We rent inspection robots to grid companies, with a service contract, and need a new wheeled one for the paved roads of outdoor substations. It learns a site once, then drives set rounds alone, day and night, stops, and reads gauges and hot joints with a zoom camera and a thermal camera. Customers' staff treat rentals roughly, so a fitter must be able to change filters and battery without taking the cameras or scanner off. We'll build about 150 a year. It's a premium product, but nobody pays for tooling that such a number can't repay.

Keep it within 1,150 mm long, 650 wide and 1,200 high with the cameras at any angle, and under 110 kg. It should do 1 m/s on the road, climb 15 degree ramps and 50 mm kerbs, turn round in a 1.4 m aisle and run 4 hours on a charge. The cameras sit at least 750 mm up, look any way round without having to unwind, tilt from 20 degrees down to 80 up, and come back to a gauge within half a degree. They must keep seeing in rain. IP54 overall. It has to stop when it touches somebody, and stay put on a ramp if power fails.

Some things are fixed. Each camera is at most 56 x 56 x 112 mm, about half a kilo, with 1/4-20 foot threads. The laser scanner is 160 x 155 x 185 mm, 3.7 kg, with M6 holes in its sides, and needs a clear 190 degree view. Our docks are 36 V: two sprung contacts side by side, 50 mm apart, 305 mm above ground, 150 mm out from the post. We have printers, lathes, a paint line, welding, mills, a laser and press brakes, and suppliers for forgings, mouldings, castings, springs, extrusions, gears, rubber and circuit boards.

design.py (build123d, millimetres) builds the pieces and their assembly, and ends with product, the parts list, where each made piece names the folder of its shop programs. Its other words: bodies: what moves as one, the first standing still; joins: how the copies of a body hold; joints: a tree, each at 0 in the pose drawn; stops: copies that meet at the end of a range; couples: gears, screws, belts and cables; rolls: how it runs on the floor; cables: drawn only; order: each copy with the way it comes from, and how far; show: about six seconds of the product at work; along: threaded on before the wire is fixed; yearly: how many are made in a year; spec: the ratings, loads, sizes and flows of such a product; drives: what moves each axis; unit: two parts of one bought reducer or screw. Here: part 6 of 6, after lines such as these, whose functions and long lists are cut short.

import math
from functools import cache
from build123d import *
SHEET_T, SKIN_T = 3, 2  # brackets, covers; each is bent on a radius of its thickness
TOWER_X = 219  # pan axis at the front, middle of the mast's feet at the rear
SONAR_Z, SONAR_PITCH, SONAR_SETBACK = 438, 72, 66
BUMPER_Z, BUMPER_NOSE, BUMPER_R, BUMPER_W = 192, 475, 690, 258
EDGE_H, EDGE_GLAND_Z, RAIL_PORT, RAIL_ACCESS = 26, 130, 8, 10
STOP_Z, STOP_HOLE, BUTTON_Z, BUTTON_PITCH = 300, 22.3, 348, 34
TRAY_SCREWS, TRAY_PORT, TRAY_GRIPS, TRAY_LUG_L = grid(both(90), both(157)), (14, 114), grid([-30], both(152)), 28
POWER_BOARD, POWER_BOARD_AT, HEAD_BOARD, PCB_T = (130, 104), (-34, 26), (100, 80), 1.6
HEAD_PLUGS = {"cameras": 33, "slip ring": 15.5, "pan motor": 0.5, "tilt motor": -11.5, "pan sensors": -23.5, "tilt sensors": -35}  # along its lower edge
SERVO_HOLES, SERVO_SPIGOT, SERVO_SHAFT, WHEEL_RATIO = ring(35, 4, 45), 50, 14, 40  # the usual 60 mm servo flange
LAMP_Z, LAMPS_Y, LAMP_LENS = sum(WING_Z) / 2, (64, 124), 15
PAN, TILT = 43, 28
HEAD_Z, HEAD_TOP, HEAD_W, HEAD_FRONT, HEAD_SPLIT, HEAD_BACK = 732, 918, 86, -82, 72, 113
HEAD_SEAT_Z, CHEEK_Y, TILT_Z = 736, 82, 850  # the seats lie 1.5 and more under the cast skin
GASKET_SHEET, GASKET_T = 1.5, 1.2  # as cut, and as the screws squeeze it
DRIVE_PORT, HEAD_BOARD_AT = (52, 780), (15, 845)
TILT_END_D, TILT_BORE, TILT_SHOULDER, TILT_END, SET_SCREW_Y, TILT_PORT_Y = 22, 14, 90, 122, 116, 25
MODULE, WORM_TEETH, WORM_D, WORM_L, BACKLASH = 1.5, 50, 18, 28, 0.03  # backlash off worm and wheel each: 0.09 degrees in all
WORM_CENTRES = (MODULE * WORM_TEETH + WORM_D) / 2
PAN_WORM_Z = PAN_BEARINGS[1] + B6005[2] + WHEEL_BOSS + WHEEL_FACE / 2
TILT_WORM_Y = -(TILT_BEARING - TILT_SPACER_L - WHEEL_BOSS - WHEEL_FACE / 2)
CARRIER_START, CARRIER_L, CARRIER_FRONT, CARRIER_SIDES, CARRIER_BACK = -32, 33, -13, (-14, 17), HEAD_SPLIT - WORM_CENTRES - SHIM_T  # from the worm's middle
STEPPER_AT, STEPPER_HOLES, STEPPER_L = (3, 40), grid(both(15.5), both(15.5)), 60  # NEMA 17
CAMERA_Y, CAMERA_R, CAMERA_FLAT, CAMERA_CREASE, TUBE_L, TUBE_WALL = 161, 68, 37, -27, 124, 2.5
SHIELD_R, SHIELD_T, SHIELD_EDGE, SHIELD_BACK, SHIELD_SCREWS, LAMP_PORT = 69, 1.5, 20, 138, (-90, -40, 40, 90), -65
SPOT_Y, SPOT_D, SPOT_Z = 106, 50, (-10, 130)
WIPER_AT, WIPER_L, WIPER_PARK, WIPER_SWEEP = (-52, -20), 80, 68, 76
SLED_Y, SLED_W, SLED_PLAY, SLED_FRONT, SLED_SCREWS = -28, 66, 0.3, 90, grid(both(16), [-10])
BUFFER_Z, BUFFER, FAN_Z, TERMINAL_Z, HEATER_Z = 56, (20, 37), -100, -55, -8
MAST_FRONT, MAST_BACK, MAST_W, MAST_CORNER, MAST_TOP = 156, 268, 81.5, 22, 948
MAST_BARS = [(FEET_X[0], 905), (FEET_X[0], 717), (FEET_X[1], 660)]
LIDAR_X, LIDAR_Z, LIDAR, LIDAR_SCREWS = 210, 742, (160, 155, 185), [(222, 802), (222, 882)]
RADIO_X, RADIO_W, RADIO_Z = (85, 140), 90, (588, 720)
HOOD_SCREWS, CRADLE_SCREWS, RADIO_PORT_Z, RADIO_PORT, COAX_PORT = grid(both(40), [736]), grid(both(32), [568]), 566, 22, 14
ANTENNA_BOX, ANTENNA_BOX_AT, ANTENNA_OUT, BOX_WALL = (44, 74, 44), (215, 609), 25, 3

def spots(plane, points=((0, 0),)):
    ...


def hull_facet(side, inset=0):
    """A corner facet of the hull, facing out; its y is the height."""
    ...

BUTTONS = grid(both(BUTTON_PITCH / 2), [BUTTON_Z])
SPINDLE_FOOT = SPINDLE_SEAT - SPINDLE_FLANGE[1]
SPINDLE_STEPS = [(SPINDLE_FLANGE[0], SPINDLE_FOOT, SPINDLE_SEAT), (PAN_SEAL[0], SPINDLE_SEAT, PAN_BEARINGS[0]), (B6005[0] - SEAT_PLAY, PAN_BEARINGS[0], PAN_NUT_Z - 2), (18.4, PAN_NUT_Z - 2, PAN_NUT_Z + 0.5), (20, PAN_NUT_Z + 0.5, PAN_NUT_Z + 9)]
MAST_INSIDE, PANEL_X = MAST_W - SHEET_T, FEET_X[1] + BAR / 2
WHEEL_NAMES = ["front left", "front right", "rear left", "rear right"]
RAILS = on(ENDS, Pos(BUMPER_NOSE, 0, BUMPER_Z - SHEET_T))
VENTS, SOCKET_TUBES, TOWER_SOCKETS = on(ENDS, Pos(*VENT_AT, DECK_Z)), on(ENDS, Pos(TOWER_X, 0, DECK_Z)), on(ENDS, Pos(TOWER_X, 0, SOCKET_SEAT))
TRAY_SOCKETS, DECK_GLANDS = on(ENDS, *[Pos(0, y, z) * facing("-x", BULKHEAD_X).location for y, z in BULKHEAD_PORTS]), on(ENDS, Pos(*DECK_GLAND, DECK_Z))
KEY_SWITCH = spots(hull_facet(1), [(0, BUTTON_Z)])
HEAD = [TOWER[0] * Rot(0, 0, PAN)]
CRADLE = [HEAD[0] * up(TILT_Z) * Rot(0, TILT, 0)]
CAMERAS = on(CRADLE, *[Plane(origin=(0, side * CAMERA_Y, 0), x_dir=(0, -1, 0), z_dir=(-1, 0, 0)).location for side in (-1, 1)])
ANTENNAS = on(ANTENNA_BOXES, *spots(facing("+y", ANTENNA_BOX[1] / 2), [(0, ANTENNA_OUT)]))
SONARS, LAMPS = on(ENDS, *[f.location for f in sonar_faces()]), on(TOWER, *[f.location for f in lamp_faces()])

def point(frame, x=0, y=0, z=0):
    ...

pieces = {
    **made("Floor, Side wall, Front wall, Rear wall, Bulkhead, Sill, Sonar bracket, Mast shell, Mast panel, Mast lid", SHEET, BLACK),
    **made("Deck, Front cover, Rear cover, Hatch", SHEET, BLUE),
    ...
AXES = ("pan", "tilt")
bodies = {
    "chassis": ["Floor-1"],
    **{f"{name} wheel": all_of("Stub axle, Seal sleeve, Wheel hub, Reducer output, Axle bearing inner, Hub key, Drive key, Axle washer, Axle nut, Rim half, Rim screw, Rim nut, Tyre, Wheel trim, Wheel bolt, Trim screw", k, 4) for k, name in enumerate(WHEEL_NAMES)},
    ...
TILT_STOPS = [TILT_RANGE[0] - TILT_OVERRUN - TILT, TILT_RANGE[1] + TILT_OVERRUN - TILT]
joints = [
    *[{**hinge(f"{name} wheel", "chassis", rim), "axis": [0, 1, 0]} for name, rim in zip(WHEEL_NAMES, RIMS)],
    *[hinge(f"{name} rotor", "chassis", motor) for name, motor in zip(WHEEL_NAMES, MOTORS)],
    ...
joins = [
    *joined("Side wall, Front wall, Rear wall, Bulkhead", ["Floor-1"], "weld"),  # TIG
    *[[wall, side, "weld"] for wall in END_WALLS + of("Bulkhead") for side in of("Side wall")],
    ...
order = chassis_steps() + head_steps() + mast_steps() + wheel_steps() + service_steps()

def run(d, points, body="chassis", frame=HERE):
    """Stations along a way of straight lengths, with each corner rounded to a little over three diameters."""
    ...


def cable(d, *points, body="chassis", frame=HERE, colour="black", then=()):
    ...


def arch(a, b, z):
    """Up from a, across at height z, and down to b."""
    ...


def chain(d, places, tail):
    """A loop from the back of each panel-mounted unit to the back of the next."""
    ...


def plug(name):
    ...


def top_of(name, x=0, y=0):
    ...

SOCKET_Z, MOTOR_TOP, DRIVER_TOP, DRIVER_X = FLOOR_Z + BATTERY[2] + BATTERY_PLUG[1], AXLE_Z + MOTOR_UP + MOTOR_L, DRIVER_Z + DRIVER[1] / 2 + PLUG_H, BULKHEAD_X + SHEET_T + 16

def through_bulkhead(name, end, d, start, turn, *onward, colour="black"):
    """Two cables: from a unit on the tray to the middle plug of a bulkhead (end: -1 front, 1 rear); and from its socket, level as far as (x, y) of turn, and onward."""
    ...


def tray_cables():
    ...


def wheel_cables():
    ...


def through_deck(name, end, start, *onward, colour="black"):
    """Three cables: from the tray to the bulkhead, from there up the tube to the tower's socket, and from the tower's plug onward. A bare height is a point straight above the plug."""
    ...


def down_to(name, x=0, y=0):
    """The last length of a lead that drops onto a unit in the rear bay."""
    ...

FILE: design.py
def end_cables():
    to_edge = lambda k, end: [(end * 332, 0, EDGE_GLAND_Z), (end * 398, 0, EDGE_GLAND_Z), (end * 430, 0, BUMPER_Z - SHEET_T - EDGE_H / 2), point(RAILS[k], z=-EDGE_H / 2)]
    yield from through_bulkhead("edge", -1, 3.5, plug("edge in"), (-332, 0), *to_edge(0, -1))
    yield from through_bulkhead("edge", 1, 3.5, plug("edge out"), top_of("Edge relay", -20)[:2], top_of("Edge relay", -20))
    yield cable(3.5, top_of("Edge relay", 30, 18), (*top_of("Edge relay", 30, 18)[:2], 165), (332, 0, 165), *to_edge(1, 1))
    for k, (end, name) in enumerate(((-1, "front"), (1, "rear"))):
        sonars, gland = SONARS[5 * k:5 * k + 5], point(DECK_GLANDS[k])[:2]
        yield from through_bulkhead("sonars", end, 3.5, plug(f"{name} sonars"), gland, (*gland, SONAR_Z + 32), point(sonars[1], 0, 4, -48), point(sonars[1], 0, 4, -22))
        yield from chain(3, [sonars[n] for n in (3, 0, 1, 2, 4)], 22)
    (x, y), facet, buttons = TRAY_PORT, hull_facet(-1).location, spots(hull_facet(-1), BUTTONS)
    yield from through_bulkhead("safety", 1, 6.5, plug("safety"), top_of("Safety relay", -20, -30)[:2], top_of("Safety relay", -20, -30), colour="yellow")
    yield from through_bulkhead("safety supply", 1, 3.5, (x - 2, y + 13, SOCKET_Z), top_of("Safety converter", 0, -16)[:2], top_of("Safety converter", 0, -16), colour="red")
    yield cable(4, *arch(top_of("Safety converter", -15, 16), top_of("Safety relay", -40, -45), 175), colour="red")
    yield cable(5, *arch(top_of("Edge relay", 10, -10), top_of("Safety relay", 10, -45), 165), colour="yellow")
    yield cable(5, point(facet, 0, STOP_Z, -44), point(facet, 0, STOP_Z, -76), *down_to("Safety relay", 0, -45), colour="yellow")
    yield cable(4, point(buttons[1], z=-26), point(buttons[1], z=-56), *down_to("Safety relay", 20, -45))
    yield cable(3, point(KEY_SWITCH[0], z=-26), point(KEY_SWITCH[0], z=-56), *down_to("Safety relay", 20, 30))
    yield from through_bulkhead("wake", 1, 3, (x - 15, y + 6, SOCKET_Z), (240, -100), point(buttons[0], 0, 4, -56), point(buttons[0], 0, 4, -26))
    yield from through_bulkhead("inertial", 1, 3, top_of("Computer", 59, -43), top_of("Inertial unit")[:2], top_of("Inertial unit"))
    yield from through_bulkhead("fan", -1, 2.5, plug("fan"), point(VENTS[0], y=8)[:2], point(VENTS[0], y=8))
    yield from through_deck("lamps", -1, plug("lamps"), 625, (-TOWER_X - 45, 20, 625), (-TOWER_X - 48, 20, LAMP_Z - 40), point(LAMPS[1], 0, -4, -42), point(LAMPS[1], 0, -4, -16))
    yield from chain(3, [LAMPS[n] for n in (2, 0, 1, 3)], 16)


def tower_cables():
    """Above the plugs each lead has a bow, so that its plug can be drawn."""
    for name, start, bow, colour in (("head", plug("head"), (26, -18), "black"), ("thermal link", top_of("Network switch", -30, 0), (26, 18), "blue"), ("zoom link", top_of("Network switch", -16, 0), (-4, -28), "blue")):
        yield from through_deck(name, -1, start, 586, (bow[0] - TOWER_X, bow[1], 614), 642, SPINDLE_FOOT - 28, colour=colour)
    port, microphone = RADIO_PORT_Z - 2, MAST_BARS[2][1]
    yield from through_deck("lidar", 1, plug("mast"), 620, (185, 0, 660), 700, LIDAR_Z)
    yield from through_deck("lidar link", 1, top_of("Network switch", 20, -12), 620, (181, 5, 660), 700, LIDAR_Z, colour="blue")
    yield from through_deck("radio", 1, top_of("Network switch", 32, -12), 600, (182, 0, 600), (182, 0, port), (120, 0, port), (120, 0, RADIO_Z[0] - 8), colour="blue")
    yield from through_deck("microphone", 1, top_of("Computer", 23, 44), 600, (225, -60, 630), (205, -30, 700), (225, 0, microphone), (PANEL_X + SKIN_T - 14, 0, microphone))
    x, z = ANTENNA_BOX_AT[0], ANTENNA_BOX_AT[1] - 15
    for side, antenna in zip((-1, 1), ANTENNAS):
        y, out = 6 * side, side * (MAST_W + ANTENNA_OUT)
        yield cable(2.8, (130, y, RADIO_Z[0] - 8), (130, y, port), (180, y, port), (x, 45 * side, z), (x, out, z), point(antenna, z=-13))

def head_cables():
    port_y, port_z = DRIVE_PORT
    head, stem, middle = {"body": "pan", "frame": HEAD[0]}, SPINDLE_STEPS[-1][2] + 2, WORM_CENTRES + STEPPER_AT[0]

    def board(name, y, z):
        """From a plug on the head board's lower edge, forward through the drive plate."""
        at = (HEAD_SPLIT + 14, HEAD_BOARD_AT[0] + HEAD_PLUGS[name], HEAD_BOARD_AT[1] - HEAD_BOARD[1] / 2)
        turn = [(at[0] + 2, at[1], port_z + z), (at[0] + 8, port_y + y, port_z + z)] if abs(at[1] - port_y - y) > 15 else [(at[0], at[1], port_z + z)]
        return [at, *turn, (HEAD_SPLIT - 6, port_y + y, port_z + z)]

    start, *_, past_plate = board("slip ring", -2, -6)  # the thickest lead swings out toward the cover to make its turn
    yield cable(5, start, (*start[:2], start[2] - 7), (start[0] + 14, port_y - 8, port_z - 6), past_plate, (28, port_y - 2, port_z - 6), (2, 44, 812), (2, 0, 812), (2, 0, stem), **head)
    pan_z = PAN_WORM_Z + STEPPER_AT[1]
    for name, shift in (("motor", 0), ("sensors", 5)):
        yield cable(3, *board(f"pan {name}", -8, 1 + shift), (middle, port_y - 8, port_z + 1 + shift), (middle, STEPPER_L - CARRIER_L, pan_z - 12 + shift), **head)
        yield cable(3, *board(f"tilt {name}", shift - 3, 10), (middle, port_y + shift - 3, port_z + 10), (middle, port_y + shift - 3, 835 + shift), (middle, TILT_WORM_Y + STEPPER_AT[1] + 21, 835 + shift), **head)
    yield cable(2, *board("pan sensors", -10, -4), (30, port_y - 10, port_z - 4), (30, 14, PAN_WORM_Z + 13.5), **head)
    yield cable(2, *board("tilt sensors", 8, 8), (20, port_y + 8, port_z + 8), (20, port_y + 8, 826), (20, -26, 826), (30, TILT_WORM_Y + 13.5, 826), (30, TILT_WORM_Y + 13.5, TILT_Z - 14), **head)
    for side, camera in zip((-1, 1), CAMERAS):  # a loop in front of the shaft gives slack for the whole tilt; those in the housing let the sled be drawn out to its plugs
        y, slot, across = port_y + 6, TILT_PORT_Y + 3 * side, side * (CAMERA_Y - 12)
        inside = lambda d, y, x: run(d, [(-34, y, 0), (x, y, 0), (x, across, 0), (x, across, 46 - x), (105 - x, across, 46 - x), (105 - x, across, 14 + x), (-TERMINAL_Z - x, across, 14 + x), (-TERMINAL_Z - x, across, SLED_Y + 14)], "tilt", CRADLE[0])
        link = slot + 5 * side
        yield cable(3.5, (-2.5, 1.8 * side, stem), (-2.5, 1.8 * side, 810), (-56, link, 815), (-72, link, 862), then=inside(3.5, link, -3), colour="blue", **head)
        yield cable(4.5, *board("cameras", 6, 3 * side - 2), (0, y, port_z + 3 * side - 2), (-56, slot, 815), (-72, slot, 862), then=inside(4.5, slot, 1.5), **head)
        tilt = {"body": "tilt", "frame": camera}
        yield cable(4, (0, -21, TERMINAL_Z + 8), (0, -21, 24), **tilt)
        yield cable(2, (14, -23, TERMINAL_Z - 8), (14, -23, FAN_Z + 20), **tilt)
        yield cable(2, (14, SLED_Y + 1.2, HEATER_Z - 25), (14, -23, TERMINAL_Z + 8), **tilt)
    yield cable(2.5, (*WIPER_AT, TUBE_L + GASKET_T - 46), (*WIPER_AT, -115), (-33, WIPER_AT[1], -115), (-33, WIPER_AT[1], TERMINAL_Z), (-23, WIPER_AT[1], TERMINAL_Z), **tilt)
    yield cable(2.8, (0, SPOT_Y, SPOT_Z[0] - 13), (0, SPOT_Y, LAMP_PORT), (0, 30, LAMP_PORT), (0, 30, 12), (0, 8, 12), (0, 8, TERMINAL_Z), (0, SLED_Y + 14, TERMINAL_Z), **tilt)


# Rails and what hangs on them:
#   Battery, 36 V, all on one plug. The first button wakes its BMS, which reports to the computer (grey). Its ports: drives (red and black, 16 mm2 each, 80 A fuse); converter
#     (red, 1.5 mm2, 10 A fuse, 5 A); safety converter (red, 0.75 mm2, 3 A fuse, 1.6 A); charging contacts (red and black, 4 mm2, 20 A fuse, 15 A), which the BMS keeps dead
#     until it finds the charger. The green lead bonds the hull to 0 V.
#   36 V switched, from the contactor through the fuse block: four servo drivers (red, 2 x 2.5 mm2, each behind a 25 A fuse, 7 A and 21 A peak).
#     Each driver feeds its wheel motor and switches that motor's brake (orange), and reads its encoder (green). Its grey lead from the power board brings the safety rail for
#     logic and brake, CAN, quick stop, safe torque off and the brake release.
#   24 V safety rail, 2.1 A of the safety converter's 3: safety relay, edge relay and contactor 0.5 A, the wheel drivers' logic and brakes 1.6 A. Nothing else hangs on it,
#     so a short or a blown fuse on the main rail leaves it standing; the drivers ramp down by themselves when the computer falls silent.
#   24 V main rail, 7.1 A at most of the converter's 12, through the power board's 10 A fuse: computer 1.3 A, and behind a fuse each
#     - 3 A: the head's cameras, heaters, lamp and logic, 1.3 A;
#     - 3 A: the head's drives, 2.4 A, through the safety relay;
#     - 3 A: Ethernet switch with the radio (over its blue lead) 0.5 A, lidar 1 A;
#     - 2 A: two chains of five sonars 0.2 A, marker lamps 0.2 A, filter fan 0.2 A.
#     One RS-485 bus runs from the computer over the power board to sonars and head. Inertial unit and microphone are fed and read by the computer.
#     The switch's five ports (blue): computer, lidar, radio, zoom camera, thermal camera.
#   Stop: each of the safety relay's two channels (yellow) runs through a closed contact of the mushroom and one of the edge relay. Its instant contacts cut the supply of pan, tilt
#     and wiper, start the quick stop of all four wheels, a ramp of 2.2 m/s2, and tell the computer, which stays on. After 0.6 s its delayed contacts drop the contactor and, as a
#     second channel, the drivers' safe torque off; the brakes close on standing wheels. Nothing restarts until mushroom and edges are free and the second button, which does
#     nothing else, is pressed and let go, and that only if the contactor's mirror contact shows it open.
#   Safety edges: the edge relay watches the 8.2 kohm resistor at the far end of each, on an input of its own; the front one's lead only crosses the power board. A touch, a short,
#     a broken lead or a drawn plug opens both channels, whichever way the robot runs or turns.
#   Brake release: the key switch on the far rear corner, in series with the mushroom's open contact. The brakes are lifted only while the key is held over with the mushroom down.
#   Brakes: 0.64 N m each is 165 N at its tyre. If all power fails, the leading pair brakes with 330 N, and the other wheels lift only at 480 N on 10 degrees and 455 N on 20.
#     The four hold 580 N, where 20 degrees ask 340.
#   Each tower unplugs inside its foot, behind the pedestal's back half or the mast's panel. Through the slip ring the head board drives both steppers (1.5 A rms a phase in motion,
#     none at rest), reads their encoders and the home switches (5 V), and feeds one lead to each housing's terminal strip: camera, fan and heater, and on the zoom side the wiper
#     (a bridge reverses it) and the spot lamp. The slip ring's two Ethernet leads (blue) run on through the tilt shaft to these strips.
# Limits of travel: 1.1 m/s on a clear road up to 10 degrees; 0.3 m/s on ramps up to 20; within 1.5 m of anything that sonars or lidar see, 0.15 m/s at every point of the bumpers,
# also in a turn, at which an edge stops it in 10 mm.
# Except for the heavy ones, a lead and its return are drawn as one cable; the small plugs at boards, lamps and sensors are left out
cables = [*tray_cables(), *wheel_cables(), *end_cables(), *tower_cables(), *head_cables()]

product = {
    "name": "Substation inspection robot",
    "yearly": 150,
    "pieces": pieces,
    "bodies": bodies,
    "joins": joins,
    "joints": joints,
    "stops": [{"joint": "tilt", "at": at, "between": ["Stop pin-3", f"Stop pin-{k + 1}"]} for k, at in enumerate(TILT_STOPS)],
    "couples": [
        *[{"follows": f"{name} rotor", "drive": f"{name} wheel", "ratio": WHEEL_RATIO * (-1) ** k, "between": [f"Reducer input-{k + 1}", f"Reducer output-{k + 1}"], "unit": True} for k, name in enumerate(WHEEL_NAMES)],
        *[{"follows": f"{axis} worm", "drive": axis, "ratio": WORM_TEETH * sign, "between": [f"Worm-{n}", f"Worm wheel-{n}"]} for n, axis, sign in zip((1, 2), AXES, (-1, 1))],
        *[{"follows": f"{axis} rotor", "drive": f"{axis} worm", "between": [f"Motor pulley-{n}", f"Worm pulley-{n}"], "belt": f"Belt-{n}"} for n, axis in zip((1, 2), AXES)],
    ],
    "drives": [
        # 0.64 N m (1.9 peak) x 40 x 0.94; 382 degrees a second is 1.1 m/s
        *[{"joint": f"{name} wheel", "by": [f"Wheel motor-{k + 1}", f"Wheel motor rotor-{k + 1}"], "rated": 24, "peak": 70, "speed": 382, "brake": True} for k, name in enumerate(WHEEL_NAMES)],
        # 0.25 N m at 750 rpm, 0.33 at 375 rpm (0.45 peak) x 1.5 x 50 x 0.43; the worms hold without power
        *[{"joint": axis, "by": [f"Stepper-{n}", f"Stepper rotor-{n}"], "rated": rated, "peak": 14, "speed": speed} for n, axis, rated, speed in zip((1, 2), AXES, (8, 10), (60, 30))],
        {"joint": "wiper", "by": ["Wiper motor-1", "Wiper shaft-1"], "rated": 0.2, "peak": 0.4, "speed": 120},
    ],
    "rolls": {"along": [-1, 0, 0], "wheels": [[f"{name} wheel", f"Tyre-{k + 1}"] for k, name in enumerate(WHEEL_NAMES)]},
    "cables": cables,
    "order": order,
    "show": [
        {"move": {"roll": 600, "pan": -PAN, "tilt": -TILT}, "seconds": 1.5},
        {"move": {"pan": 50, "tilt": 45}, "seconds": 1.5},
        {"move": {"wiper": -WIPER_SWEEP}, "seconds": 0.6},
        {"move": {"wiper": 0}, "seconds": 0.6},
        {"move": {"pan": -130, "tilt": -50}, "seconds": 2},
        {"move": {"roll": 0, "pan": 0, "tilt": 0}, "seconds": 1.8},
    ],
    "spec": {"size": [1002, 547, 1026], "grams": 96000, "volts": 36, "ip": 54, "hot": {"Heater-1": 45, "Heater-2": 45}},
}
